We need a self-propelled stretch wrapping robot for warehouses that ship too few pallets for a fixed wrapping line. One person should lead it from pallet to pallet, start it, and walk away while it circles the load. Plan on 300 a year. I want the build cost under €6,000 and all tooling together under €15,000.

Loads stand on Euro pallets (deck 144 mm up), from 800 x 600 to 1200 x 1200 mm in plan and up to 2.0 m high from the floor. The film has to lap over the top edge and also grip the pallet below its deck. Customers buy standard film: 500 mm wide, 76 mm core, rolls up to 250 mm across and 18 kg. It should go on at twice its length or more, because film is their running cost. It should circle at 70 m/min or better. Give it a 24 V supply and four hours' work on a charge, at an average draw of 420 W, with overnight charging from a wall socket.

It works indoors on flat concrete with people about. If it runs into something, it must stop before anything hard touches. Nothing may press on a foot under the film head, and the head mustn't fall if its drive breaks. It has to pass doorways 1.6 m wide and 2.7 m high with a full roll on, and weigh under 450 kg like that. Customers will unload it by crane or by forklift, with forks up to 120 x 40 mm.

**Design reasoning**

**What the pallet and the doorway ask**

1. **Reach.** The film's lower edge must go below 144 mm and its upper edge above 2.0 m. With a 500 mm roll that needs over 1.36 m of lift. I take 1585 mm between limit switches, which puts the film from 103 to 2188 mm.
2. **One-piece mast.** A telescopic mast would be lower on the move, but needs a second set of guides. A fixed mast reaches 2213 mm above the floor, 2428 with its beacon, and passes a 2.7 m door.
3. **Energy.** 420 W x 4 h = 1680 Wh. Two 12 V 100 Ah AGM batteries hold a nominal 2400 Wh, so a shift uses 70%. A second pair adds 62 kg and takes the machine from about 401 to 463 kg with film, over the limit.

**Keeping a tall machine on its wheels**

4. **Mast over the rear axle, film head behind it.** This leaves the front free for steering. Head, trolley and roll weigh about 80 kg and hang behind the axle, so the batteries sit 400 mm ahead of it. With a full roll at the top, the centre is estimated at 146 mm ahead of the axle and 800 high: atan(146/800) = 10.3 degrees to tipping. Batteries on the axle would move it back by 62 x 400/401 = 62 mm and leave 6 degrees.
5. **Frame.** A 10 mm deck carries welded ribs, bulkheads and side plates. Two closed fork pockets run across it, 152 x 46 mm inside.

**Following the load without a steering motor**

6. **Feeler, not scanner.** The safety scanner that the check below asks for only watches for people; steering by scanner would take a steering motor and its control besides, and spend still more of the cost aim. Instead, a spring turns the front wheels toward the load, and a feeler wheel on the same yoke pushes them back. Running straight, the spring gives about 62 N m; the feeler leads the kingpin by 335 mm, so it presses with 62/0.335 = 185 N.
7. **Steering angle.** At the 38 degree right stop the turning centre lies 696/tan 38 = 891 mm to the right of the rear axle's middle. There the feeler wheel's rim is 886 mm out, so the robot can turn about a point close to the load's face.
8. **Fixed feeler arm.** The feeler's centre swings on 774 mm. With its 130 mm radius and the roll 470 mm out on the other side, the worst width is 1374 mm. It passes the door, so the arm needs no folding joint.
9. **Kingpin.** An emergency stop with a full roll at the top loads the front wheels with about 0.83 + 1.30 x 800/696 = 2.3 kN. A skid at friction 0.8 gives 1.85 kN at the floor, 365 mm below the lower bearing: 675 N m, or 255 MPa in the 30 mm S355 pin, which yields at 345. Fatigue at its sharp shoulder is still to be worked out.

**Driving and stopping**

10. **Drive.** A bought 24 V 400 W transaxle, 2150 rpm through 27:1, turns 320 mm wheels at 80 m/min. Its 40 N m gives 250 N. Rolling at 3% of 3.93 kN takes 118 N; the rest pulls film and scrubs tyres.
11. **Bumper.** A 4 mm polypropylene hoop stands ahead of the machine. A rigid bumper would itself be the hard part that touches. At rest the hoop holds two plunger switches shut; a push bows its legs outward and opens them, and so does a lost hoop.

**Lifting film and stretching it**

12. **Lift.** The head needs 80 x 9.81 = 785 N. A self-locking worm motor gives 36 N m on a 30.5 mm sprocket radius, about 1180 N, at 5 m/min. The trolley's axles are 310 mm apart; even with all 80 kg taken at the roll's axis, 484 mm behind the chain, each roller carries about 0.6 kN.
13. **If the chain breaks.** The chain pulls on a rocking pawl. When the pull goes, a spring swings the pawl into a rack of 25 mm pitch.
14. **Feet.** A loose plate under the head opens two switches after 2 mm and can rise 19.
15. **Stretch.** Two motors would make the stretch adjustable, at the price of another motor and driver. One motor with 26, 85 and 34 teeth fixes it at 85/34 = 2.5. The fast roller delivers 93 m/min, above driving speed. The large gear is acetal between two steel ones.

**Making 300 a year**

- Most plates of frame, mast, trolley and head: laser-cut S235, folded where needed. They need no dies of their own, and the mast is two folded 3 mm halves welded to a foot and a cap.
- Hood and gear cover: vacuum-formed ABS, drafted 3 degrees and trimmed on a router. An injection mould for a 1.1 m hood would use up the tooling aim by itself.
- Pins, axles, journals, housings and cones: turned. Gears: hobbed.
- Tiller: bent tube, welded. Button pod: printed PA12, since its volume doesn't pay for a mould.
- Bought: transaxle, gear motors, wheels, bearings, chain, batteries, charger, controller, safety relay, switches and sensors.

**Cables that must move**

- Four 5 mm cables reach the head through an energy chain of 38 mm bend radius.
- The tiller's cable hangs in a loop between the yoke's cheeks, which pays out as the tiller is lowered.
- The lead from the hood's mains inlet to the charger is 0.6 m long, so the hood can be raised before it is unplugged.

**Order of assembly**

1. Weld and coat chassis, mast, yoke, tiller and trolley.
2. Fit transaxle, rear wheels, steering, feeler and bumper; set the bumper switches.
3. With the mast lying down, fit trolley, lift drive, chains and controls.
4. Screw the mast to the deck; fit the chain guard with its rack.
5. Build the film head on the bench and bolt it to the trolley.
6. Fit batteries, power parts and cables, then hood and tiller. Test every stop.

For service the tiller is lowered and the hood comes off; the control boards sit behind a door in the mast.

**Check against the brief**

- Load height and pallet grip: met at the film's full width, from 103 to 2188 mm. Stretched film narrows; how much grip that leaves below the deck is to be tested. Narrowing by 82 mm would leave none, and the head would have to go lower.
- Load plans from 800 x 600 to 1200 x 1200: to be tested.
- Film roll: met; the cones are 75 mm for the 76 mm core, and a 250 mm roll clears the side plate by 12. Stretch: met, 2.5 times for the 2 asked, but not adjustable.
- Speed: 80 m/min, so met on its own, but missed where people pass (55 m/min, see the next line).
- Stop before anything hard touches: **missed for tall obstacles and beside the hoop**. The hoop is 613 mm wide and the hood 722, and the feeler and the roll stand out further. From 70 m/min I estimate 250 to 290 mm to stop after a hit on the hoop's middle. Low obstacles have 318 mm before the tiller's foot, but the upright tiller's bow stands only 202 mm behind the hoop's nose. Where people pass, set 55 m/min or less; by the same estimate 55 takes up to 195 mm, too near 202 to rely on until tested. At 80 m/min even the low case can overrun by about 40 mm. Glancing hits trip later; to be tested. Before release a safety laser scanner, not yet in the model, must look ahead at leg height, over the whole width from feeler to roll, and stop the robot from 70 m/min before it touches anyone; it is muted only while someone leads the robot by the tiller, at creep speed, and the hoop stays as the second line. Its place, its view past tiller and load, and its price against the €6,000 have to be worked out.
- Foot guard and fall catch: provided, to be tested. The guard leaves about 154 x 37 mm bare at the exit idler's corner, widening to 62 at the threading slot; that must be covered too.
- Supply: met, 24 V. Four hours: not shown; they take 70 Ah at 17.5 A, where 100 Ah blocks (20-hour rating) give about 80 to 85, and less with age. The maker's curve must confirm it, or larger blocks go in. Charging: about 70 Ah at 12 A, some six hours and then a slower finish; met overnight.
- Doorway: met, 1374 x 2428 mm of 1600 x 2700 with the film head down.
- Mass: met. My piece-by-piece estimate is 383 kg, or 401 with film, under 450.
- Crane: not fully shown. With the film head down the M16 eye takes 700 kg for 401, but the mast's cap, welds and foot screws must still be worked out and proof-loaded.
- Forklift: to be tested, and only with the roll off, the film head down and the forks spread. The centre then lies 176 mm ahead of the axle, and the rear pocket's clear width begins at 136; if the machine leans back, the front pocket holds it. A pocket wholly ahead of the tyres would begin at 174 and leave 2 mm, too few for so tall a machine, so this one reaches back above them, as far as the mast screws allow. Lowering the head brings the centre from 800 to 800 - 80 x 1585/401 = 484 mm high, or about 490 without the roll. That is 147 above the forks, so the machine can lean back atan(40/147) = 15 degrees before its weight passes the rear fork's edge.
- Led by one person: to be tested. With the tiller fully lowered the grips are about 0.87 m ahead of the kingpin, so holding the wheels straight against the spring takes 62/0.87 = 71 N sideways. If that is too much, a latch must hold off the spring; none is in the model yet.
- Cost and tooling: not costed; both need quotes before release. Passive steering, one stretch motor, folded sheet and vacuum forming serve them, but the safety scanner will take a large share of the €6,000.

Other weak spots: the robot may reverse only at creep speed with the head down. Nothing at its tail stops it before it touches, so a bumper or scanner must be added there. The kingpin bearings are 63 mm apart, so the skid in point 9 puts about 12.6 kN on the lower one, somewhat over its static rating of about 11 kN; they must be larger or stand further apart (90 mm gives 9.4 kN). The polypropylene hoop creeps, so its switches need resetting, and its shape needs a look after a hard hit.

design.py (build123d, millimetres) builds the pieces and their assembly, and ends with product, the parts list, where each made piece names the folder of its shop programs. Its other words: bodies: what moves as one, the first standing still; joins: how the copies of a body hold; joints: a tree, each at 0 in the pose drawn; stops: copies that meet at the end of a range; couples: gears, screws, belts and cables; rolls: how it runs on the floor; springs: their two ends; cables: drawn only; order: each copy with the way it comes from, and how far; show: about six seconds of the product at work; along: threaded on before the wire is fixed; yearly: how many are made in a year; spec: the ratings, loads, sizes and flows of such a product; drives: what moves each axis; tools: tool points with their payload. Part 1 of 6:

FILE: design.py
"""Self-propelled stretch wrapping robot. Millimetres and degrees; x forward from the rear axle, y to the left, z up from the floor."""

import functools
import math

from build123d import *


# ---------------------------------------------------------------- threads and fits
PITCH = {3: 0.5, 4: 0.7, 5: 0.8, 6: 1, 8: 1.25, 10: 1.5, 12: 1.75, 16: 2}  # ISO 261, coarse
CLEAR = {3: 3.4, 4: 4.5, 5: 5.5, 6: 6.6, 8: 9, 10: 11, 12: 13.5, 16: 17.5}  # ISO 273, medium
ACROSS_FLATS = {3: 5.5, 4: 7, 6: 10, 8: 13, 10: 16, 12: 18, 16: 24}
NUT_HEIGHT = {4: 3.2, 6: 5.2, 8: 6.8, 10: 8.4, 12: 10.8, 16: 14.8}  # ISO 4032
LOCK_NUT_HEIGHT = {4: 5, 6: 7, 8: 9.2, 10: 11.4, 12: 14.4}  # with the nylon ring
HEX_HEAD = {6: 4, 8: 5.3, 10: 6.4, 12: 7.5}  # ISO 4017
CAP_HEAD = {4: (7, 3), 5: (8.5, 4), 6: (10, 5), 8: (13, 6), 10: (16, 8)}  # ISO 4762: head, key
BUTTON_HEAD = {4: (7.6, 2.2, 2.5), 5: (9.5, 2.75, 3), 6: (10.5, 3.3, 4), 8: (14, 4.4, 5), 10: (17.5, 5.5, 6)}  # ISO 7380: head, height, key
WASHER = {5: (5.3, 10, 1), 6: (6.4, 12, 1.6), 8: (8.4, 16, 1.6), 10: (10.5, 20, 2)}  # ISO 7089: bore, outside, thickness
END_WASHER = {5: (5.3, 20, 1.2), 6: (6.4, 25, 1.5), 8: (8.4, 40, 1.5), 10: (10.5, 30, 2.5)}  # penny washers and ISO 7093
SHOULDER_SCREW = {8: (6, 11, 13, 5.5, 4), 12: (10, 16, 18, 9, 6)}  # ISO 7379: thread, its length, head, its height, key
LEAD_IN = 0.5
THREAD_DEPTH = {5: 14, 6: 18, 8: 22, 10: 27, 12: 27}  # blind holes in shaft ends
BEARINGS = {6206: (30, 62, 16), 6004: (20, 42, 12), 6202: (15, 35, 11), 6801: (12, 21, 5)}  # ISO 15: bore, outside, width
SEAT_GRIP = 0.02  # housing seats are N7
PANEL_HOLE = 22.3  # IEC 60947-5-1
WELD_NUT, WELD_NUT_HOLE = (10, 4), 7  # DIN 929 M5: across flats, height
CLIP_T, CLIP_W, CLIP_REACH = 1.5, 12, 9.5  # DIN 3016 cable clips: band with its liner, width, bore to screw

# ---------------------------------------------------------------- chassis
HALF_WIDTH = 354
SKIRT_Z, SKIRT_T, SKIRT_BEND_R = 27, 6, 8
SKIRT_REAR_X, SKIRT_KINK_X, SKIRT_ANGLE, SKIRT_NOSE = 202, 532, 23, 126
SLOT_X, SLOT_Z = 417, (224, 286)  # the feeler arm swings here
POCKET_X, POCKET_W, POCKET_H, POCKET_T = (132, 490), 160, 50, 4  # the rear one begins just ahead of the mast's screws
DECK_Z, DECK_T = 343, 10
DECK_TOP, POCKET_Z, INNER_HALF = DECK_Z + DECK_T, DECK_Z - POCKET_H, HALF_WIDTH - SKIRT_T
DECK_REAR_X = -130
DECK_EDGE = [(DECK_REAR_X, INNER_HALF, 10), (530, INNER_HALF), (655, 286), (800, 125, 60), (932, 46, 10)]
BULKHEAD_X, BULKHEAD_T = (208, 400), 6
HANGER_Y, HANGER_T, RIB_Y, RIB_H, RIB_REAR_X = 266, 8, 93, 60, -120
AXLE_PAD, AXLE_PAD_Y, AXLE_PAD_Z = (130, 64, 12), 247, 200
AXLE_BOLT_X, AXLE_BOLT_Y = 44, 235
DECK_CABLE_HOLES = {"Traction": (30, -165, 30), "Bumper": (455, -100, 24), "Tiller": (770, 45, 16)}  # place and size
DECK_WINDOW = [(-76, 28, 3), (-97, 28, 3), (-97, 91, 3), (-24, 91, 3)]  # rails and trolley reach down through it, round a tongue for the catch's rack
SKIRT_BOLT_U, SKIRT_BOLT_Z = (75, 113), (41, 163)
SKIRT_CLIP_U, SKIRT_SPARE_HOLE, SKIRT_CLIP_Z, SKIRT_CLIP_D = 44, (68, 4.3), 198, 5

# ---------------------------------------------------------------- traction
WHEEL_D, WHEEL_W, WHEEL_RIM_D, WHEEL_HUB_L, WHEEL_BORE = 320, 70, 248, 55, 25
AXLE_Z, WHEEL_INNER_Y = WHEEL_D / 2, HALF_WIDTH - WHEEL_W
AXLE_TUBE_D, HALF_SHAFT_D, HALF_SHAFT_IN = 52, 30, 84
WHEEL_KEY = (8, 7, 40, 4)  # DIN 6885: width, height, length, depth in the shaft
GEARCASE_Y, TRACTION_MOTOR_AT, TRACTION_MOTOR_D, TRACTION_MOTOR_L = (-195, -115), (68, 52), 92, 180
BRAKE_LEVER = (98, -170, 10)  # its y, the x of its knob, its rod; pulled, it frees the wheels for pushing by hand

# ---------------------------------------------------------------- batteries and power parts
BATTERY, BATTERY_X, BATTERY_Y = (330, 172, 215), 400, 221  # DIN 100 Ah block
BATTERY_POST = (135, 14)  # from the middle, and high
TRAY_T, TRAY_LIP, TRAY_PLAY = 4, 30, 4  # cases are 2 mm over or under their size
HOLD_DOWN_X, HOLD_DOWN_SPAN, HOLD_DOWN = 410, 202, (30, 226, 5)
BATTERY_Z = DECK_TOP + TRAY_T
BATTERY_TOP = BATTERY_Z + BATTERY[2]
# name: middle on the deck, body, span of the fixing holes
POWER_UNITS = {"Charger": ((25, 256), (210, 130, 68), 226), "Traction controller": ((-20, -275), (130, 90, 45), 146),
               "Main contactor": ((125, -285), (46, 56, 62), 62), "Main fuse": ((110, -205), (70, 34, 30), 86),
               "Branch fuse box": ((-45, -190), (84, 40, 36), 100), "Battery connector": ((480, 70), (64, 48, 24), 80)}
UNIT_FOOT_T = 3

# ---------------------------------------------------------------- hood
HOOD_SHEET, HOOD_T = 8, 3.8  # before and after forming
HOOD_R, HOOD_LEDGE_R, HOOD_COVE_R, HOOD_DRAFT = 16, 12, 12, 3
HOOD_Z, HOOD_HALF, HOOD_REAR_X, HOOD_NOSE_X = 295, 361, -150, 951
HOOD_WAIST_X, HOOD_CORNER, HOOD_NOSE_HALF, HOOD_NOSE_ROOT = 548, (914, -164), 52, (894, -140)
# corners of the right cheek's facets
HOOD_TAIL, HOOD_HIP, HOOD_PEAK = (-138, -349, 512), (-21, -344, 611), (-64, -190, 706)
HOOD_FLANK, HOOD_ELBOW, HOOD_SHOULDER, HOOD_TIP = (285, -343, 624), (560, -347, 550), (492, -198, 718), (884, -180, 514)
HOOD_INNER_WALL = [(160, -166, 709), (492, -176, 718), (492, -138, 650)]
HOOD_CHEEK_Y = -112
HOOD_LEDGE = [(-125, 512), (-70, 672), (235, 678), (680, 606), (845, 516)]  # x and height of the step along the valley
HOOD_VALLEY_WALL, HOOD_VALLEY_DRAFT = [(700, -104), (160, -78)], 12
HOOD_VALLEY = [(-122, 512), (-95, 598), (160, 598), (660, 566), (940, 494)]  # x and height of the valley's floor
HOOD_ARCH_R, HOOD_NOTCH_X, HOOD_NOTCH_HALF, HOOD_CUT_R = 174, 162, 104, 10
HOOD_POCKET_CUT = [(134, 280), (134, DECK_Z + 1, HOOD_CUT_R), (662, DECK_Z + 1, HOOD_CUT_R), (712, 280)]
HOOD_SCREW_Y, HOOD_SCREW_Z, HOOD_SCREW_HOLE, HOOD_REAR_BRACKET_Y = 26, 393, 8, 175
HOOD_BRACKET = (38, 54, 72, 6)  # foot, upright, width, thickness
HOOD_PLUG_X, HOOD_PLUG_HOLE, HOOD_PLUG_D, HOOD_PLUG_H, HOOD_WASHER = 738, 30, 46, 8, (6.4, 18, 1.6)
HOOD_INLET_AT, HOOD_INLET_D, INLET, INLET_MOUTH = (256, 450), 44, (54, 3, 30), (24.5, 16.5, 16)  # y and height, hole; flange, its thickness, depth; IEC 60320 C14

# ---------------------------------------------------------------- bumper
BAND_H, BAND_T, BAND_Z = 120, 4, 27
BAND_FLARE, BAND_LEG, BAND_SIDE_R, BAND_TURN_IN, BAND_FLAT = 6, 84, 1000, 10, 6
BAND_FREE = 20  # each half of the nose is formed so many degrees further than it sits, so the legs press inward on the plungers
BUMPER_BRACKET_T, BUMPER_BRACKET_U, BUMPER_BRACKET_LEG, BUMPER_BRACKET_H = 6, (58, 131), 52, (150, 84)
BAND_START, BAND_SCREW_U, BAND_SCREW_Z = 10, 36, (76, 128)
BAND_CLAMP_U, BAND_CLAMP_H, BAND_CLAMP_T = (20, 58), 80, 5
CLAMP_TAIL, CLAMP_TAIL_ANGLE, BUMPER_SWITCH_U = 132, 8, 114  # the tail carries the switch, where the band moves 1 mm outward, off the plunger, for a push of 5 on the nose
BUMPER_SWITCH, BUMPER_SWITCH_NECK, BUMPER_PLUNGER = (30, 22, 26), 22, (7, 16)  # body; length of the thread M12 x 1; plunger across and long
PLUNGER_PRETRAVEL, PLUNGER_OVERTRAVEL, PLUNGER_PRESSED = 0.5, 5.5, 4  # to the switching point, and past it; at rest the band holds it in so far
PLUNGER_STROKE = PLUNGER_PRETRAVEL + PLUNGER_OVERTRAVEL  # let go, it stands so far out of the neck

# ---------------------------------------------------------------- steering
KINGPIN_X, STEER_RIGHT, STEER_RANGE = 696, 38, 78
FRONT_WHEEL_D, FRONT_WHEEL_W, FRONT_HUB_L, FRONT_BORE, FRONT_TRACK = 250, 60, 70, 25, 228
FRONT_AXLE_Z, FRONT_AXLE_D, FRONT_HUB_Y = FRONT_WHEEL_D / 2, 30, (FRONT_TRACK - FRONT_HUB_L) / 2
CHEEK_GAP, CHEEK_T, CHEEK_HOLE = 53, 6, (111, 204, 12)
YOKE_HEAD_Z, YOKE_HEAD_T, YOKE_HEAD_X, YOKE_HEAD_HALF = 244, 12, (-80, 56), 78
KINGPIN_D, KINGPIN_SHOULDER_D, KINGPIN_FLATS = 30, 38, 22
KINGPIN_BEARING_Z = (357, 420)
HOUSING_D, HOUSING_FLANGE, HOUSING_PILOT, HOUSING_PCD = 80, (126, 10), (70, 8), 104
HOUSING_TOP = KINGPIN_BEARING_Z[1] + BEARINGS[6206][2]
LEVER_Z, LEVER_T, LEVER_EYE, LEVER_FINGER, LEVER_FINGER_ANGLE, LEVER_HOLE_D = 440, 12, 96, (100, 24), 40, 10
STOP_R, STOP_POST_D, STOP_POST_H, STOP_SLEEVE = 85, 30, 104, (40, 30)
STOP_SPREAD = math.degrees(math.asin((LEVER_FINGER[1] + STOP_SLEEVE[0]) / 2 / STOP_R))
STEER_BUFFER, STEER_BUFFER_Y = (50, 50), -300  # the right stop takes a blow on the feeler straight from the arm into the chassis
ANCHOR_X, ANCHOR, ANCHOR_EYE_X, SPRING_EYE_Y = 250, (60, 112, 50, 10), 285, -70  # foot, upright, width, thickness
STEERING_SPRING = {"wire": 6.5, "outer": 60, "active_coils": 26, "free_length": 270}  # 4.6 N/mm: 29 N m at the right stop, 62 running straight

# ---------------------------------------------------------------- tiller
PIVOT_X, PIVOT_Z, PIVOT_D, TILLER_LEAN, TILLER_RANGE = 211, 110, 12, 28, 47
STEM, STEM_WALL, STEM_CORNER = (40, 50), 2, 5
FOOT_Z, FOOT_WALL = (-55, 40), 4
STEM_LOWER, STEM_R, STEM_BEND, STEM_UPPER = 80, 740, 50, 226
STEM_CABLE_HOLE = (64, 11)  # height on the tiller, and size
LOOP_D, LOOP_WALL, LOOP_R, LOOP_CENTRE_Y, LOOP_SLOPE, LOOP_DROP = 28, 2, 57, 123, 18, 26
POD, POD_SPIGOT, POD_WALL, POD_BUTTON_Y, POD_BUTTON_D = (46, 68, 24), 22, 3, 16, 12
BUSH = (12, 14, 9, 20)  # ISO 3547: bore, outside, length, flange
CROSS_SLEEVE_D, CROSS_SLEEVE_BORE, CROSS_SLEEVE_L, TILLER_STOPS = 12, 8.4, CHEEK_GAP - 0.3, (34, -45)  # along the foot, upright and lowered
LUG_Z, LUG_OUT, LUG_SPAN, LUG_D, LUG_R, YOKE_SPRING_AT = 100, 22, 32, 6, 10, (45, 222)
TILLER_SPRING = {"wire": 3.6, "outer": 30, "active_coils": 31, "free_length": 160}

# ---------------------------------------------------------------- feeler
ARM_Z, ARM_T, ARM_W, ARM_BEND_R = YOKE_HEAD_Z + YOKE_HEAD_T, 25, 50, 40
ARM_ROOT, ARM_SCREWS = (-80, 56, -84, -30), [(36, -56), (-28, -50), (-60, -62)]
ARM_REAR_X, ARM_ELBOW_Y, ARM_ANGLE = -38, -290, 33  # the rear edge runs out from the kingpin, then forward at this angle
ARM_RAMP, ARM_RISE = (165, 325), 55  # it is cranked up on that run
CLAMP_Z = ARM_Z + ARM_RISE
ROD_AT, ARM_END_ANGLE, ARM_END = (335, -698), 46, (-46, 18, 36)  # the feeler leads the kingpin by 26 degrees
ROD_D, ROD_Z = 28, (106, 486)
JAW_X, JAW_T, JAW_H, JAW_GAP, JAW_HEEL, JAW_SCREW_X = (ARM_END[0], 7), 20, 30, 1.5, 8, -26
FEELER_D, FEELER_W, FEELER_Z, FEELER_RIM_D, FEELER_HUB_L, FEELER_BORE = 260, 85, 144, 126, 76, 25
FEELER_DROP, TREAD_BLOCKS, TREAD_DEPTH = 65, 36, 4  # with the ring set higher the wheel runs so much lower
COLLAR, HEIGHT_RING = (42, 18), (38, 10)
COLLAR_Z = FEELER_Z + FEELER_HUB_L / 2
FEELER_RISE = CLAMP_Z + ARM_T - JAW_H - COLLAR_Z - COLLAR[1]
RING_TRAVEL = ROD_Z[1] - CLAMP_Z - ARM_T - HEIGHT_RING[1]

# ---------------------------------------------------------------- mast
MAST_X, MAST_HALF, MAST_T, MAST_TOP = (-100, 148), 92, 3, 2213
MAST_FOOT_T, MAST_CAP_T, MAST_FOOT_HALF, MAST_FOOT_X = 8, 8, 128, 176
MAST_Z, MAST_IN = DECK_TOP + MAST_FOOT_T, MAST_HALF - MAST_T
MAST_LIP_Y, MAST_SEAM_Y = {-1: 58, 1: 44}, 66  # the cable duct passes the right lip
MAST_SCREWS = [(x, y) for x in (-75, 24, 123) for y in (-112, 112)]
MAST_OPENINGS, MOTOR_OPENING_TOP = [(812, 1446), (1750, 2150)], 535
MOTOR_PLATE_X, MOTOR_PLATE_TOP, MOTOR_PLATE_T = (-55, 103), 500, 8  # it stiffens the left wall under the lift motor
CHAIN_GUARD, CHAIN_GUARD_TAB, CHAIN_GUARD_SCREW = (56, 26, 2), (42, 26), (16, 10)  # width, depth, sheet; tab's width and length; screws along and across it
FOOT_CLIP = (160, -10, 11)  # place and bore of the cable clip on the foot
WINDOW_X, WINDOW_Z, WINDOW_R, PANE_LAP, PANE_T = (12, 118), (1841, 2076), 8, 10, 3
COVER_T, COVER_HALF, COVER_Z, COVER_SCREW_Y, COVER_SCREW_Z = 2, 88, (1693, 2208), 78, (1733, 2168)
DOOR_Z, DOOR_HINGE_Y, DOOR_SCREW_Z, HINGE_Z, HINGE = (797, 1461), 82, (837, 1129, 1421), (865, 1393), (10, 50)
RAIL, RAIL_X, RAIL_Z = (60, 30, 4), -63, (205, 2195)  # their running faces are masked and greased
BRIDGE_X, BRIDGE, BRIDGE_Z, BRIDGE_SCREW_Y = 70, (30, 5), (830, 1428), 45
EYE_X, BEACON_AT, BEACON_TOP, BEACON_D, BEACON_STALK_D, BEACON_LENS_H, BEACON_BASE_H = sum(MAST_X) / 2, (112, 38), 2428, 74, 26, 66, 55
EYE_D, EYE_SHANK, EYE_COLLAR, EYE_RING, EYE_H = 16, 27, (35, 12), (63, 35), 62  # DIN 580 M16: thread, its length; collar across and high; ring outside and inside; height
TABLET, TABLET_AT, TABLET_POCKET_T, TABLET_POCKET_H, TABLET_FLANGE = (128, 210, 14), (54, 1340), 1.5, 170, 22
TABLET_SCREWS = [(x * (TABLET[0] / 2 + 16), z) for x in (-1, 1) for z in (25, 145)]
PANEL_SWITCHES = {"Emergency stop button": (24, 1265), "Key switch": (-5, 1190), "Start button": (50, 1190), "Release switch": (24, 1115)}

# ---------------------------------------------------------------- lift
LIFT_RANGE, LIFT_OVERRUN = (-55, 1560), 15  # buffer to buffer; the limit switches stop it so much sooner, with the film 41 mm below a Euro pallet's deck
BUFFER, LOWER_BUFFER_X, UPPER_BUFFER_X = (25, 20), -116, -60
CHAIN_PITCH, CHAIN_LINKS, CHAIN_PLATE, CHAIN_ROLLER, CHAIN_WIDTH, SPROCKET_TEETH = 12.7, 280, 11.8, 8.51, (7.75, 14.6), 15  # ISO 606 08B-1; width between and over the plates
LINK, LINK_HEIGHT, LINK_HOLES = (36.4, 23.2, 1.6), 8.9, (25.4, 12.7)  # ISO 606 K2 attachment: platform, its height over the pitch line, holes
SPROCKET_R = CHAIN_PITCH / 2 / math.sin(math.pi / SPROCKET_TEETH)
CHAIN_RUN = (CHAIN_LINKS - SPROCKET_TEETH) / 2 * CHAIN_PITCH
LIFT_X, CHAIN_Y, LIFT_Z, LIFT_SHAFT_D, LIFT_PCD = 24, -6, 420, 20, 75
IDLER_SPROCKET_Z = LIFT_Z + CHAIN_RUN
WORM_BOX, WORM_OFFSET, LIFT_MOTOR = (100, 73, 121), 40, (72, 170)
SPROCKET_D, SPROCKET_T, SPROCKET_HUB, LIFT_KEY = 66.2, 7.2, (45, 28), (6, 6, 25, 3.5)
FORK, FORK_T, FORK_R, FORK_HOLE, FORK_SCREW_X = (80, 40, 80), 4, 6, 12.2, 30  # length, gap, depth
FORK_TOP = IDLER_SPROCKET_Z + 64
TROLLEY_Y, TROLLEY_T, TROLLEY_LEG_X, TROLLEY_LEG_Z = 32, 8, (-95, -35), 265
TROLLEY_Z = (DECK_TOP + BUFFER[1] - LIFT_RANGE[0], MAST_TOP - MAST_CAP_T - BUFFER[1] - LIFT_RANGE[1])  # the edges that meet the buffers
TROLLEY_WINDOW, FLAG_X, FLAG_Z = ((-240, -160), (470, 550)), -8, (570, 610)  # the limit switches see the left cheek's flag
TROLLEY_AXLE_Z, TROLLEY_AXLE_D, TROLLEY_BEARING_Y, TROLLEY_AXLE_END = (290, 600), 20, 68, 82
TROLLEY_ROLLER, ROLLER_OVERHANG = (50.5, 22), 7  # 1.5 under the channel; the load holds each against one flange
GLIDE, GLIDE_Z, GLIDE_PLAY, GLIDE_SCREW_L, DOG_POINT = (32, 10), (345, 555), 0.3, 60, (7, 5)  # set to the rails, and renewed, through the mast's slot; ISO 4028 M10
MOUNT_HALF, MOUNT_Z, MOUNT_BOLTS, MOUNT_CABLE = 78, (385, 590), [(y, z) for y in (-61, 61) for z in (405, 570)], (-57, 460, 26)
LIMIT_SWITCH, LIMIT_X, LIMIT_LEAD = (30, 30, 45), -13, 8  # it switches when the flag is so far from its middle
LIMIT_Z = (FLAG_Z[0] + LIFT_RANGE[0] + LIFT_OVERRUN - LIMIT_LEAD, FLAG_Z[1] + LIFT_RANGE[1] - LIFT_OVERRUN + LIMIT_LEAD)
# the carriage hangs from the chain by a rocking pawl; if the chain's pull fails, a spring swings the pawl into a rack
CATCH_AT, CATCH_SWING, CATCH_PIVOT_D, CATCH_BOSS_D, CATCH_BAR_X = (-50, 508), 10, 12, 20, -26
PAWL_T, PAWL_TIP, PAWL_FINGER, CHAIN_ANCHOR, CHAIN_ANCHOR_Z = 10, (-37, -70), 98, (38, 26), 500  # the tip from the pivot, as it lies when it has caught
RACK, RACK_TOOTH, RACK_PITCH, RACK_FIRST_Z, RACK_TEETH = (20, 6), 10, 25, 383, 66  # depth, thickness
SPRING_PIN, SPRING_PIN_NECK, CATCH_PINS, CATCH_SPRING_Y = (6, 25), (4.5, 2, 3.5), [(-30, 478), (-45, 375)], -18.5  # DIN 1469; neck, its width, from the end; on pawl and cheek
CATCH_SPRING = {"wire": 1.8, "outer": 12, "active_coils": 30, "free_length": 76}  # 3.4 N/mm; it beats the drag of a chain that runs free
ENERGY_CHAIN, ENERGY_CHAIN_R, ENERGY_CHAIN_Y, ENERGY_LOOP_Z = (15, 30, 2.25), 38, -70, 490  # height, width, wall; the bend is 7.6 diameters of its 5 mm cables
ENERGY_END, ENERGY_END_Z, ENERGY_BRACKET = (30, 12), 533, (29, 45, 22, 3)  # an end link's length and screw span; the moving one's height; its bracket
CABLE_DUCT, CABLE_DUCT_X = (30, 10, 1.5), (-150, -40)  # it takes the cables past the rail and the mast's lip

# ---------------------------------------------------------------- control plate
CONTROL_PLATE, CONTROL_PLATE_Z = (124, 626, 2), 1129
CONTROL_BOARD, CONTROL_BOARD_Z, MOTOR_BOARD, MOTOR_BOARD_Z = (116, 150), 1330, (116, 90), (1190, 1085)
BOARD_T, BOARD_HOLE_IN, STANDOFF_H = 2, 5, 10
# where the plugs stand on the boards
CONTROL_PLUGS = {"supply": (51, -22), "lower limit": (51, -42), "upper limit": (51, 52), "beacon": (34, 67), "radio": (-30, 67), "tiller": (-51, -16), "traction": (-51, -50),
                 "stretch": (-24, -65), "relay": (0, -65), "lift": (24, -65)}
MOTOR_PLUGS = {"supply": (-49, -14), "motor": (49, -10), "ribbon": (-22, 36), "sensors": (22, 38), "brake": (51, 24)}
PLATE_UNITS = {"Safety relay": (990, (92, 45, 56), 104), "Fuse block": (905, (88, 50, 36), 104)}  # height, body, span of the fixing holes

# ---------------------------------------------------------------- film carriage
CARRIAGE_X, CARRIAGE_HALF, CARRIAGE_Z, CARRIAGE_T, CARRIAGE_FLANGE = -288, 205, (130, 772), 4, 38
PLATE_T, PLATE_SCREW_IN, PLATE_SCREW_Y = 6, 25, (-150, 60, 170)
TOP_Z, BOTTOM_Z = CARRIAGE_Z[1] + PLATE_T, CARRIAGE_Z[0] - PLATE_T
CARRIAGE_REAR_X, PLATE_HALF = -658, 212
SIDE_T, SIDE_FLANGE, SIDE_BEAM_X, SIDE_BEAM_Z, SIDE_LEG_X = 3, 36, (-298, -640), 660, (-450, -600)  # it braces the roll's side; the film passes under its beam
SIDE_SCREW_Y, SIDE_TOP_X, SIDE_FOOT_X, SIDE_FRONT_SCREWS = 186, (-350, -470, -620), (-470, -580), [(-314, z) for z in (675, 710, 745)]
MODULE, GEAR_W, GEAR_Z, BACKLASH = 2, 20, 794, 0.15
PINION_TEETH, SLOW_TEETH, FAST_TEETH = 26, 85, 34  # 2.5 to 1 gives 150 % stretch; over 25 mm stay free between the rollers
FAST_AT, SLOW_ANGLE, TEETH_BETWEEN = (-530, -68), 55, 15  # teeth of the slow gear from one mesh to the other
GEAR_BORE, PINION_BORE, COUPLING, COUPLING_BOSS_D, COUPLING_PCD = 17, 14, (64, 5), 28, 48
STRETCH_MOTOR_D, STRETCH_MOTOR_L, STRETCH_PILOT, STRETCH_PCD = 80, 250, 50, 65
ROLLER_D, ROLLER_Z = 92, (140, 720)
ROLLER_TUBE, ROLLER_PLUG, JOURNAL_SHOULDER_D = (80, 5), (71, 22), 26
FLANGE, FLANGE_BODY, FLANGE_PCD, FLANGE_SEAT = (76, 6), (52, 12), 64, 14
FLANGE_PLAY, ROLLER_FLOAT = 0.02, 1  # the outer rings slide in G7 seats; a roller stands on its lower bearing and the upper one floats
IDLERS = {"exit": (-630, -193), "dancer": (-617, -89), "entry": (-380, 12)}  # the film runs from the roll round entry idler, slow roller, fast roller, dancer and exit idler
IDLER_D, IDLER_WALL, IDLER_Z, IDLER_SHAFT_D, IDLER_SLEEVE = 25, 3, (136, 712), 12, (14, 0.8)
IDLER_SHAFT_PLAY = 0.05  # before plating; the bearings slide on
LOAD_CELL, LOAD_CELL_SCREWS = (24, 104, 19), (62, 84)
FILM_AT, FILM_D, FILM_W, FILM_Z, CORE_D = (-490, 345), 250, 500, 143, 76
CELL_SOCKET_AT, CELL_SOCKET_L, CELL_PLUG = (-535, -170), 12, (14, 40)  # the load cell's lead is plugged through the top plate
SPINDLE_D, CONE_D, CONE_BASE_D, CONE_L, MANDREL_TUBE, BRAKE_DISC_T = 25, 75, 118, 50, (40, 2), 3
FILM_LOBE = [(-330, PLATE_HALF, 20), (-445, 410, 60), (-535, 410, 60), (-625, PLATE_HALF, 60)]  # the edge of bottom plate and guard round the spindle
GUARD_T, GUARD_DROP, GUARD_PIN_D, GUARD_PINS = 2, 25, 8, [(-454, -199), (-350, 190), (-600, 150)]
GUARD_TRAVEL = GUARD_DROP - PLATE_T  # it trips after 2 mm, and the lift stops in 7 more
GUARD_TROUGH_Y, GUARD_TROUGH = (-116, 78), 12  # it dips under the bearing flanges
GUARD_SWITCH, GUARD_SWITCH_AT, GUARD_SWITCH_SPAN, GUARD_PLUG_H = (44, 26, 14), (-375, -193), 32, 18
GUARD_SWITCHES = [GUARD_SWITCH_AT, (-500, 150)]
GUARD_PLUNGER, STRIKER_IN, STRIKER_HOLE = (20, 6, 4), 35, 18  # inboard of the switch's middle, across, high; a washer on a stud of the guard holds it down
GEAR_COVER_SHEET, GEAR_COVER_T = 5, 2.9  # before and after forming
GEAR_COVER_R, GEAR_COVER_DRAFT, GEAR_COVER_GAP = 8, 3, 0.5
GEAR_COVER_X, GEAR_COVER_HALF, GEAR_COVER_EAVE, GEAR_COVER_TOP, GEAR_COVER_RIDGE = (-655, -285), 208, 872, 887, 900
GEAR_COVER_STEP_X, GEAR_COVER_PAD, GEAR_COVER_PAD_Z = -480, 1.2, 858
GEAR_COVER_NOTCH, GEAR_COVER_NOTCH_X, GEAR_COVER_NOTCH_Y = (5, 16), -436, 60  # in the rim, on the right and in front
GEAR_COVER_SCREW, GEAR_COVER_HOLE, COVER_BRACKET = (-503, 796), 5.5, (30, 30, 24, 4)
PHOTOCELL, PHOTOCELL_AT = (22, 38, 72), (-224, 689)
PHOTOCELL_BOLT_Y, PHOTOCELL_BOLT_Z, PHOTOCELL_PLATE_T, PHOTOCELL_SCREWS = -178, (668, 723), 2, [(-11, -28), (11, 28)]
CARRIAGE_SLOT, CARRIAGE_SPARE_Z, FLANGE_SPARE_Z = (-134, 635, 86, 16), (555, 612), (503, 556)
JUNCTION_BOX, JUNCTION_Y, JUNCTION_SCREW_Z, EARTH_Z = (30, 56, 84), 23, (663, 719), 745

UP, DOWN, FRONT, REAR, LEFT, RIGHT = (0, 0, 1), (0, 0, -1), (1, 0, 0), (-1, 0, 0), (0, 1, 0), (0, -1, 0)
STANDING = (Align.CENTER, Align.CENTER, Align.MIN)
HANGING = (Align.CENTER, Align.CENTER, Align.MAX)
SIDES = (-1, 1)


# ================================================================ geometry helpers

def sin(angle):
    return math.sin(math.radians(angle))


def cos(angle):
    return math.cos(math.radians(angle))


def tan(angle):
    return math.tan(math.radians(angle))


def polar(centre, radius, angle):
    return centre[0] + radius * cos(angle), centre[1] + radius * sin(angle)


def spot(x, y, z, way=UP, along=None):
    """A place whose own z points this way."""
    return Location(Plane((x, y, z), x_dir=along or (LEFT if abs(way[0]) > 0.9 else FRONT), z_dir=way))


def point(place, x=0, y=0, z=0):
    return tuple(round(v, 3) for v in (place * Pos(x, y, z)).position)


def direction(place, x=0, y=0, z=1):
    return tuple(round(v, 5) for v in (place * Pos(x, y, z)).position - place.position)


def outline(points):
    """A face from (x, y) corners. A third number rounds that corner, or chamfers it if it is negative."""
    corners = [Vector(p[0], p[1]) for p in points]
    ends, edges = [], []
    for k, (p, c) in enumerate(zip(points, corners)):
        size = p[2] if len(p) > 2 else 0
        a, b = (corners[k - 1] - c).normalized(), (corners[(k + 1) % len(points)] - c).normalized()
        half = a.get_angle(b) / 2
        reach = size / tan(half) if size > 0 else -size
        ends.append((c + a * reach, c + b * reach))
        if size > 0:
            edges.append(Edge.make_three_point_arc(ends[-1][0], c + (a + b).normalized() * (size / sin(half) - size), ends[-1][1]))
        elif size < 0:
            edges.append(Edge.make_line(*ends[-1]))
    edges += [Edge.make_line(a[1], b[0]) for a, b in zip(ends, ends[1:] + ends[:1]) if (a[1] - b[0]).length > 1e-6]
    face = Face(Wire(edges))
    return face if face.normal_at().Z > 0 else -face


def panel(xs, ys, radius=0):
    """A rectangle between two x and two y."""
    return outline([(xs[0], ys[0], radius), (xs[1], ys[0], radius), (xs[1], ys[1], radius), (xs[0], ys[1], radius)])


def symmetric(half):
    """The corners of a left half, followed by their mirror images."""
    return [*half, *[(p[0], -p[1], *p[2:]) for p in reversed(half)]]


def folded(points, thickness, radius):
    """The section of a folded sheet. The points follow one face, the metal lies to their left; radius is inside the bends (a third number overrides it)."""
    corners = [Vector(p[0], p[1]) for p in points]
    runs = [(b - a).normalized() for a, b in zip(corners, corners[1:])]
    near, far = [], []
    for p, c, a, b in zip(points, corners, runs[:1] + runs, runs + runs[-1:]):
        turn, inside = a.cross(b).Z, p[2] if len(p) > 2 else radius
        other = c + Vector(-a.Y - b.Y, a.X + b.X) * (thickness / (1 + a.dot(b)))
        radii = (0, 0) if abs(turn) < 1e-9 else (inside + thickness, inside) if turn > 0 else (inside, inside + thickness)
        near.append((c.X, c.Y, radii[0]))
        far.append((other.X, other.Y, radii[1]))
    return outline(near + far[::-1])


def half_section(points):
    """The section of a turned piece from (radius, z) corners, to revolve about z."""
    return Plane.XZ * outline(points)


def blind_thread(d, depth=None):
    """The room of a blind tapped hole from z = 0 down, with the tap drill's run-out and point."""
    depth = depth or THREAD_DEPTH[d]
    core, drilled = round(d - PITCH[d], 1) / 2, depth + 3 * PITCH[d]
    return Solid.revolve(half_section([(0, 0), (d / 2, 0), (d / 2, -depth), (core, -depth), (core, -drilled), (0, -drilled - core / tan(59))]), 360, Axis.Z)


def gear_outline(teeth):
    """Involute teeth, 20 degrees, the first one on +x."""
    pitch = MODULE * teeth / 2
    base, root, tip = pitch * cos(20), pitch - 1.25 * MODULE, pitch + MODULE
    involute = lambda r: math.degrees(math.tan(a := math.acos(min(base / r, 1))) - a)
    half = lambda r: 90 / teeth - math.degrees(BACKLASH / 2 / pitch) + involute(pitch) - involute(r)
    low, edges = max(base, root), []
    for k in range(teeth):
        at = lambda r, side, turn=0: polar((0, 0), r, 360 * (k + turn) / teeth + side * half(r))
        for side in SIDES:
            edges.append(Edge.make_three_point_arc(at(low, side), at((low + tip) / 2, side), at(tip, side)))
            if low > root:
                edges.append(Edge.make_line(at(root, side), at(low, side)))
        edges += [Edge.make_line(at(tip, -1), at(tip, 1)), Edge.make_line(at(root, 1), at(root, -1, 1))]
    face = Face(Wire(edges))
    return face if face.normal_at().Z > 0 else -face


def facet(a, b, c):
    """The plane through three points, facing up."""
    normal = (Vector(b) - Vector(a)).cross(Vector(c) - Vector(a))
    return Plane(a, z_dir=normal if normal.Z > 0 else -normal)


def roof(line):
    """The planes through a line of (x, z) points that run level across the machine."""
    return [facet((a[0], 0, a[1]), (b[0], 0, b[1]), (a[0], 100, a[1])) for a, b in zip(line, line[1:])]


def walls(line, z, draft):
    """The drafted planes along a line of (x, y) points at height z that goes anticlockwise round a body."""
    return [Plane((*a, z), z_dir=Vector(b[1] - a[1], a[0] - b[0]).normalized() + Vector(0, 0, tan(draft))) for a, b in zip(line, line[1:])]


def faceted(planes, radius, inset, floor):
    """The body behind all the planes with its edges rounded, shrunk all round by inset."""
    body = Solid.make_box(3000, 3000, 1500, Plane((-1500, -1500, floor)))
    for plane in planes:
        body = body.split(plane.offset(-radius), Keep.BOTTOM)
    return body.offset_3d(None, radius - inset, kind=Kind.ARC)


def creases(body):
    """The sharp edges of a body, without those of its floor."""
    floor, owners = body.faces().sort_by(Axis.Z)[0].edges(), {}
    for face in body.faces():
        for edge in face.edges():
            owners.setdefault(edge, []).append(face.normal_at(edge @ 0.5))
    return [edge for edge, normals in owners.items() if edge not in floor and normals[0].get_angle(normals[-1]) > 1]


# ================================================================ frames

UPRIGHT = Rot(90, 0, 0)  # a sketch in x and height, its thickness toward -y
STEERING = Pos(KINGPIN_X, 0, 0) * Rot(0, 0, -STEER_RIGHT)
TILLER_ON_YOKE = Pos(PIVOT_X, 0, PIVOT_Z) * Rot(0, TILLER_LEAN, 0)
TILLER = STEERING * TILLER_ON_YOKE
STEM_END = Pos(-STEM_R, 0, STEM_LOWER) * Rot(0, -STEM_BEND, 0) * Pos(STEM_R, 0, STEM_UPPER)
HANDLE = TILLER * Pos(0, 0, FOOT_Z[1]) * STEM_END
ROD_ON_ARM = Pos(*ROD_AT) * Rot(0, 0, ARM_END_ANGLE)
ARM_ELBOW = Pos(ARM_REAR_X, ARM_ELBOW_Y) * Rot(0, 0, ARM_ANGLE - 90)  # x along the cranked run
ARM_RUN = (ARM_END[0] - (ROD_ON_ARM.inverse() * ARM_ELBOW).position.X) / sin(ARM_ANGLE - ARM_END_ANGLE)  # until it meets the last leg
FEELER = STEERING * ROD_ON_ARM
SKIRT = Pos(SKIRT_KINK_X, -HALF_WIDTH) * Rot(0, 0, SKIRT_ANGLE)  # on the right skirt's nose: x along it, y inward
BAND_ON_SKIRT = Pos(BUMPER_BRACKET_U[1], SKIRT_T) * Rot(0, 0, -SKIRT_ANGLE - BAND_FLARE)
BAND = SKIRT * BAND_ON_SKIRT  # on the right bumper bracket's free leg
TAIL_ON_BAND = Pos(BAND_CLAMP_U[1], BUMPER_BRACKET_T + BAND_T) * Rot(0, 0, CLAMP_TAIL_ANGLE)  # on the outer face of the clamp plate's tail
SLOW_AT = polar(FAST_AT, MODULE * (SLOW_TEETH + FAST_TEETH) / 2, SLOW_ANGLE)
PINION_ANGLE = SLOW_ANGLE - 180 + TEETH_BETWEEN * 360 / SLOW_TEETH
PINION_AT = polar(SLOW_AT, MODULE * (SLOW_TEETH + PINION_TEETH) / 2, PINION_ANGLE)
FAST = Pos(*FAST_AT) * Rot(0, 0, SLOW_ANGLE + 180 / FAST_TEETH)
SLOW = Pos(*SLOW_AT) * Rot(0, 0, SLOW_ANGLE + 180)
PINION = Pos(*PINION_AT) * Rot(0, 0, PINION_ANGLE + 180 + 180 / PINION_TEETH)
CONTROLS = spot(BRIDGE_X + BRIDGE[1] + CONTROL_PLATE[2], 0, 0, FRONT)  # the control plate's face: x to the left, y up


def mirrored(place):
    """The same place on the other side of the machine."""
    (x, y, z), (a, b, c), (d, e, f) = place.position, direction(place), direction(place, 1, 0, 0)
    return spot(x, -y, z, (a, -b, c), (d, -e, f))


def both_sides(*places):
    return [*places, *map(mirrored, places)]


def hood_wall(x, y, way):
    """The foot of a hood bracket: where the inside of the hood's nose or tail meets the deck's top."""
    return Pos(x, y, HOOD_Z) * Rot(0, 0, way) * Pos(-(DECK_TOP - HOOD_Z) * tan(HOOD_DRAFT) - HOOD_T / cos(HOOD_DRAFT), 0, DECK_TOP - HOOD_Z)


def on_lean(draft, y, height, out=0):
    """A place on a wall that leans back from the origin by draft, its z pointing out of the wall."""
    return Rot(0, -draft, 0) * spot(out, y, height, FRONT)


def cover_wall(side):
    """The foot of a cover bracket: where the inside of the gear cover meets the top plate."""
    return Pos(GEAR_COVER_SCREW[0], side * (GEAR_COVER_HALF - GEAR_COVER_T / cos(GEAR_COVER_DRAFT)), TOP_Z) * Rot(0, 0, 90 * side)


def board_holes(size):
    """One in each corner; a long board has two more at its waist."""
    return [(i * (size[0] / 2 - BOARD_HOLE_IN), j * (size[1] / 2 - BOARD_HOLE_IN)) for i in SIDES for j in ((-1, 0, 1) if size[1] > 120 else SIDES)]


HOOD_BRACKETS = [hood_wall(HOOD_NOSE_X, 0, 0), *[hood_wall(HOOD_REAR_X, s * HOOD_REAR_BRACKET_Y, 180) for s in SIDES]]
HOOD_SCREWS = [b * on_lean(HOOD_DRAFT, s * HOOD_SCREW_Y, HOOD_SCREW_Z - DECK_TOP, HOOD_T) for b in HOOD_BRACKETS for s in SIDES]
VALLEY_SLOPE = math.degrees(math.atan2(HOOD_VALLEY[-2][1] - HOOD_VALLEY[-1][1], HOOD_VALLEY[-1][0] - HOOD_VALLEY[-2][0]))
HOOD_PLUG = Pos(HOOD_PLUG_X, 0, HOOD_VALLEY[-2][1] - (HOOD_PLUG_X - HOOD_VALLEY[-2][0]) * tan(VALLEY_SLOPE)) * Rot(0, VALLEY_SLOPE, 0)
HOOD_INLET = hood_wall(HOOD_REAR_X, HOOD_INLET_AT[0], 180) * on_lean(HOOD_DRAFT, 0, HOOD_INLET_AT[1] - DECK_TOP, HOOD_T)
GEAR_COVER_SCREWS = [cover_wall(s) * on_lean(GEAR_COVER_DRAFT, 0, GEAR_COVER_SCREW[1] - TOP_Z, GEAR_COVER_T) for s in SIDES]
COVER_BRACKET_SCREWS = [cover_wall(s) * Pos(10 - COVER_BRACKET[0], 0, COVER_BRACKET[3]) for s in SIDES]
HOUSING_SCREWS = [polar((KINGPIN_X, 0), HOUSING_PCD / 2, a) for a in range(45, 360, 90)]
STOP_POST = polar((KINGPIN_X, 0), STOP_R, LEVER_FINGER_ANGLE - STEER_RIGHT + STEER_RANGE + STOP_SPREAD)
STEER_BUFFER_AT = (BULKHEAD_X[1] + BULKHEAD_T, STEER_BUFFER_Y, ARM_Z + ARM_T / 2)
HOLD_DOWN_RODS = [(HOLD_DOWN_X, s * BATTERY_Y + k * HOLD_DOWN_SPAN / 2) for s in SIDES for k in SIDES]
UNIT_SCREWS = [(x + s * span / 2, y) for (x, y), _, span in POWER_UNITS.values() for s in SIDES]
LOWER_BUFFERS, UPPER_BUFFERS = ([(x, s * (TROLLEY_Y + TROLLEY_T / 2)) for s in SIDES] for x in (LOWER_BUFFER_X, UPPER_BUFFER_X))
TROLLEY_AXLES = [(RAIL_X - s * ((RAIL[0] - TROLLEY_ROLLER[0]) / 2 - RAIL[2] - 0.1), z) for s, z in zip(SIDES, TROLLEY_AXLE_Z)]
FORK_SCREWS = [(LIFT_X + s * FORK_SCREW_X, CHAIN_Y) for s in SIDES]
ENERGY_LOOP_X = BRIDGE_X - ENERGY_CHAIN[0] / 2 - ENERGY_CHAIN_R
ENERGY_BRACKET_X = 2 * ENERGY_LOOP_X - BRIDGE_X
ENERGY_SCREW_Y = [ENERGY_CHAIN_Y + s * ENERGY_END[1] / 2 for s in SIDES]
LIFT_MOTOR_SCREWS = [polar((LIFT_X, LIFT_Z), LIFT_PCD / 2, a) for a in range(45, 360, 90)]
LIMIT_SCREWS = [(LIMIT_X, z + s * 9) for z in LIMIT_Z for s in SIDES]
BOARD_POSTS = [(x, z + y) for size, zs in ((CONTROL_BOARD, [CONTROL_BOARD_Z]), (MOTOR_BOARD, MOTOR_BOARD_Z)) for z in zs for x, y in board_holes(size)]
PLATE_UNIT_SCREWS = [(s * span / 2, z) for z, _, span in PLATE_UNITS.values() for s in SIDES]
CONTROL_PLATE_SCREWS = [(s * BRIDGE_SCREW_Y, z) for z in BRIDGE_Z for s in SIDES]
FLANGE_SCREWS = [polar(c, FLANGE_PCD / 2, a) for c in (SLOW_AT, FAST_AT) for a in (0, 120, 240)]
STRETCH_MOTOR_SCREWS = [polar(PINION_AT, STRETCH_PCD / 2, a) for a in range(45, 360, 90)]
PLATE_SCREWS = [(CARRIAGE_X - PLATE_SCREW_IN, y) for y in PLATE_SCREW_Y]
GUARD_SWITCH_SCREWS = [(x + s * GUARD_SWITCH_SPAN / 2, y) for x, y in GUARD_SWITCHES for s in SIDES]
GUARD_SWITCH_PLACES = [Pos(x, y, CARRIAGE_Z[0]) * Rot(0, 0, 180 * (y > 0)) for x, y in GUARD_SWITCHES]  # y points inboard
STRIKERS = [point(place, 0, STRIKER_IN)[:2] for place in GUARD_SWITCH_PLACES]
SIDE_TOP_SCREWS, SIDE_FOOT_SCREWS = ([(x, SIDE_SCREW_Y) for x in xs] for xs in (SIDE_TOP_X, SIDE_FOOT_X))

CHAIN_GUARD_SCREWS = [[(MAST_X[0] + end * CHAIN_GUARD_SCREW[0], s * CHAIN_GUARD_SCREW[1]) for s in SIDES] for end in SIDES]  # in the deck, in the cap
TABLET_WALL_SCREWS = [(TABLET_AT[0] + x, TABLET_AT[1] + z) for x, z in TABLET_SCREWS]
FOOT_CLIP_SCREW = (FOOT_CLIP[0], FOOT_CLIP[1] + FOOT_CLIP[2] / 2 + CLIP_REACH)
LINK_X = LIFT_X - SPROCKET_R - LINK_HEIGHT  # the face of the chain anchor
LINK_SCREWS = [(i * LINK_HOLES[0] / 2, j * LINK_HOLES[1] / 2) for i in SIDES for j in SIDES]
STOP_OFFSET = -(STEM[0] + CROSS_SLEEVE_D) / 2
CROSS_BOLTS = [tuple(point(TILLER_ON_YOKE * Rot(0, turn, 0), STOP_OFFSET, 0, z)[::2]) for turn, z in zip((0, TILLER_RANGE), TILLER_STOPS)] + [YOKE_SPRING_AT]
SPRING_Z = LEVER_Z + LEVER_T / 2
LEVER_HOLE = point(STEERING, 0, -LEVER_EYE, SPRING_Z)
LUG_BAR = point(TILLER, -STEM[0] / 2 - LUG_OUT, 0, LUG_Z)


def between_hooks(a, b, past, square_to):
    """The place and the length of a tension spring whose hooks end so far past a and b, and lie square to this direction."""
    way = (Vector(b) - Vector(a)).normalized()
    return Location(Plane(Vector(a) - way * past[0], x_dir=way.cross(Vector(square_to)), z_dir=way)), round((Vector(b) - Vector(a)).length + sum(past), 1)


STEERING_EYE = (ANCHOR_EYE_X, SPRING_EYE_Y, SPRING_Z)
STEERING_SPRING_PLACE, STEERING_SPRING["fitted_length"] = between_hooks(STEERING_EYE, LEVER_HOLE, (-0.25, -0.9), LEFT)
TILLER_SPRING_PLACE, TILLER_SPRING["fitted_length"] = between_hooks(point(STEERING, YOKE_SPRING_AT[0], 0, YOKE_SPRING_AT[1]), LUG_BAR,
                                                                    [(d + TILLER_SPRING["wire"]) / 2 for d in (CROSS_SLEEVE_D, LUG_D)], direction(STEERING, 0, 1, 0))
CATCH_SPRING_PLACE, CATCH_SPRING["fitted_length"] = between_hooks(*[(x, CATCH_SPRING_Y, z) for x, z in CATCH_PINS], [(SPRING_PIN_NECK[0] + CATCH_SPRING["wire"]) / 2] * 2, LEFT)


# ================================================================ chassis

def make_deck():
    with BuildPart() as deck:
        with BuildSketch():
            add(outline(symmetric(DECK_EDGE)))
            add(outline(symmetric(DECK_WINDOW)), mode=Mode.SUBTRACT)
            for d, places in ((10, MAST_SCREWS), (8, HOUSING_SCREWS + HOLD_DOWN_RODS), (6, LOWER_BUFFERS), (5, UNIT_SCREWS + CHAIN_GUARD_SCREWS[0]), (CLEAR[12], [STOP_POST]),
                              (HOUSING_PILOT[0] + 0.4, [(KINGPIN_X, 0)]), *[(d, [(x, y)]) for x, y, d in DECK_CABLE_HOLES.values()]):
                with Locations(*places):
                    Circle(d / 2, mode=Mode.SUBTRACT)
        extrude(amount=DECK_T)
    return deck.part


def pocket_section():
    return Plane.XZ * folded([(0, POCKET_H), (0, 0), (POCKET_W, 0), (POCKET_W, POCKET_H)], POCKET_T, POCKET_T)


def make_rear_fork_pocket():
    with BuildPart() as pocket:
        extrude(pocket_section(), HALF_WIDTH, both=True)
    return pocket.part


def make_front_fork_pocket():
    """Its mouths follow the skirts' noses."""
    kink, end = SKIRT_KINK_X - POCKET_X[1], POCKET_W - 2 * POCKET_T - 2
    narrow = HALF_WIDTH - (end - kink) * tan(SKIRT_ANGLE)
    with BuildPart() as pocket:
        extrude(pocket_section(), HALF_WIDTH + 1, both=True)
        extrude(outline(symmetric([(-1, HALF_WIDTH), (kink, HALF_WIDTH), (end, narrow), (POCKET_W + 1, narrow)])), POCKET_H + 1, both=True, mode=Mode.INTERSECT)
    return pocket.part


def skirt(slotted):
    """The right side plate, from its kink on the floor."""
    nose, x = Rot(0, 0, SKIRT_ANGLE), lambda world: world - SKIRT_KINK_X
    with BuildPart() as plate:
        extrude(Pos(0, 0, SKIRT_Z) * folded([(x(SKIRT_REAR_X), 0), (0, 0), polar((0, 0), SKIRT_NOSE, SKIRT_ANGLE)], SKIRT_T, SKIRT_BEND_R), DECK_Z - SKIRT_Z)
        with BuildSketch(Plane.XZ):
            add(panel((x(POCKET_X[0]), x(POCKET_X[0] + POCKET_W)), (POCKET_Z, DECK_TOP)))
            add(panel((x(POCKET_X[1]), 200), (SLOT_Z[0], DECK_TOP)))
            if slotted:
                add(panel((x(SLOT_X), 0), SLOT_Z, 5))
        extrude(amount=100, both=True, mode=Mode.SUBTRACT)
        with BuildSketch(Plane(nose * UPRIGHT)):
            with Locations(*[(u, SKIRT_BOLT_Z[0]) for u in SKIRT_BOLT_U]):
                Circle(CLEAR[6] / 2)
            with Locations(*[(u, SKIRT_BOLT_Z[1]) for u in SKIRT_BOLT_U]):
                SlotOverall(24, CLEAR[6], rotation=90)
            for u, d in ((SKIRT_CLIP_U, CLEAR[6]), SKIRT_SPARE_HOLE):
                with Locations((u, SKIRT_CLIP_Z)):
                    Circle(d / 2)
        extrude(amount=-SKIRT_T, mode=Mode.SUBTRACT)
    return plate.part


def make_right_skirt():
    return skirt(slotted=True)


def make_left_skirt():
    with BuildPart() as plate:
        add(skirt(slotted=False).mirror(Plane.XZ))
    return plate.part


def bulkhead(top):
    with BuildPart() as plate:
        with BuildSketch():
            add(panel((-INNER_HALF, INNER_HALF), (SKIRT_Z + 10, top)))
            with Locations((-150, 165), (150, 165)):
                RectangleRounded(200, 130, 30, mode=Mode.SUBTRACT)
        extrude(amount=BULKHEAD_T)
    return plate.part


def make_rear_bulkhead():
    return bulkhead(POCKET_Z)


def make_front_bulkhead():
    with BuildPart() as plate:
        add(bulkhead(DECK_Z))
        with Locations(STEER_BUFFER_AT[1:]):
            Cylinder(CLEAR[10] / 2, 3 * BULKHEAD_T, mode=Mode.SUBTRACT)
    return plate.part


def make_axle_hanger():
    low, half = AXLE_PAD_Z + AXLE_PAD[2], AXLE_PAD[0] / 2 + 10
    with BuildPart() as hanger:
        with BuildSketch():
            add(outline([(RIB_REAR_X, DECK_Z), (RIB_REAR_X, DECK_Z - RIB_H), (-half, low), (BULKHEAD_X[0], low), (BULKHEAD_X[0], POCKET_Z),
                         (POCKET_X[0], POCKET_Z), (POCKET_X[0], DECK_Z)]))
        extrude(amount=HANGER_T)
    return hanger.part


def make_deck_rib():
    with BuildPart() as rib:
        with BuildSketch():
            add(outline([(RIB_REAR_X, 0), (RIB_REAR_X, -RIB_H), (POCKET_X[0] - 40, -RIB_H), (POCKET_X[0], -POCKET_H + 2 * POCKET_T), (POCKET_X[0], 0)]))
        extrude(amount=HANGER_T)
    return rib.part


def make_cross_rib():
    with BuildPart() as rib:
        with BuildSketch():
            add(panel((-HANGER_Y - 15, HANGER_Y + 15), (-RIB_H, 0)))
        extrude(amount=HANGER_T)
    return rib.part


def make_axle_pad():
    with BuildPart() as pad:
        with BuildSketch():
            RectangleRounded(*AXLE_PAD[:2], 5)
            with Locations(*[(s * AXLE_BOLT_X, AXLE_BOLT_Y - AXLE_PAD_Y) for s in SIDES]):
                Circle(5, mode=Mode.SUBTRACT)
        extrude(amount=AXLE_PAD[2])
    return pad.part


def make_battery_tray():
    long, wide = (size / 2 + TRAY_T + TRAY_PLAY for size in BATTERY[:2])
    with BuildPart() as tray:
        for plane, half, run in ((Plane.XZ, long, wide), (Plane.YZ, wide, long)):
            extrude(plane * folded([(-half, TRAY_LIP), (-half, 0), (half, 0), (half, TRAY_LIP)], TRAY_T, TRAY_T), run - 3 * TRAY_T, both=True)
    return tray.part


def make_hold_down_bar():
    with BuildPart() as bar:
        with BuildSketch():
            RectangleRounded(*HOLD_DOWN[:2], 5)
            with GridLocations(0, HOLD_DOWN_SPAN, 1, 2):
                Circle(CLEAR[8] / 2, mode=Mode.SUBTRACT)
        extrude(amount=HOLD_DOWN[2])
    return bar.part


def angle_bracket(foot, upright, width, thickness, draft, holes, foot_hole=0):
    """The foot lies behind the origin; the upright leans back by draft. holes: y, height, diameter."""
    with BuildPart() as bracket:
        extrude(Plane.XZ * folded([(-foot, 0), (0, 0), polar((0, 0), upright, 90 + draft)], thickness, thickness * (1 if thickness < 6 else 1.5)), width / 2, both=True)
        for y, height, d in holes:
            with Locations(on_lean(draft, y, height)):
                Cylinder(d / 2, 2 * thickness + 1, mode=Mode.SUBTRACT)
        if foot_hole:
            with Locations((10 - foot, 0)):
                Cylinder(foot_hole / 2, 3 * thickness, mode=Mode.SUBTRACT)
    return bracket.part


def make_hood_bracket():
    return angle_bracket(*HOOD_BRACKET, HOOD_DRAFT, [(s * HOOD_SCREW_Y, HOOD_SCREW_Z - DECK_TOP, 6) for s in SIDES])


def make_spring_anchor():
    return angle_bracket(*ANCHOR, 0, [(0, SPRING_Z - DECK_TOP, CLEAR[8])])
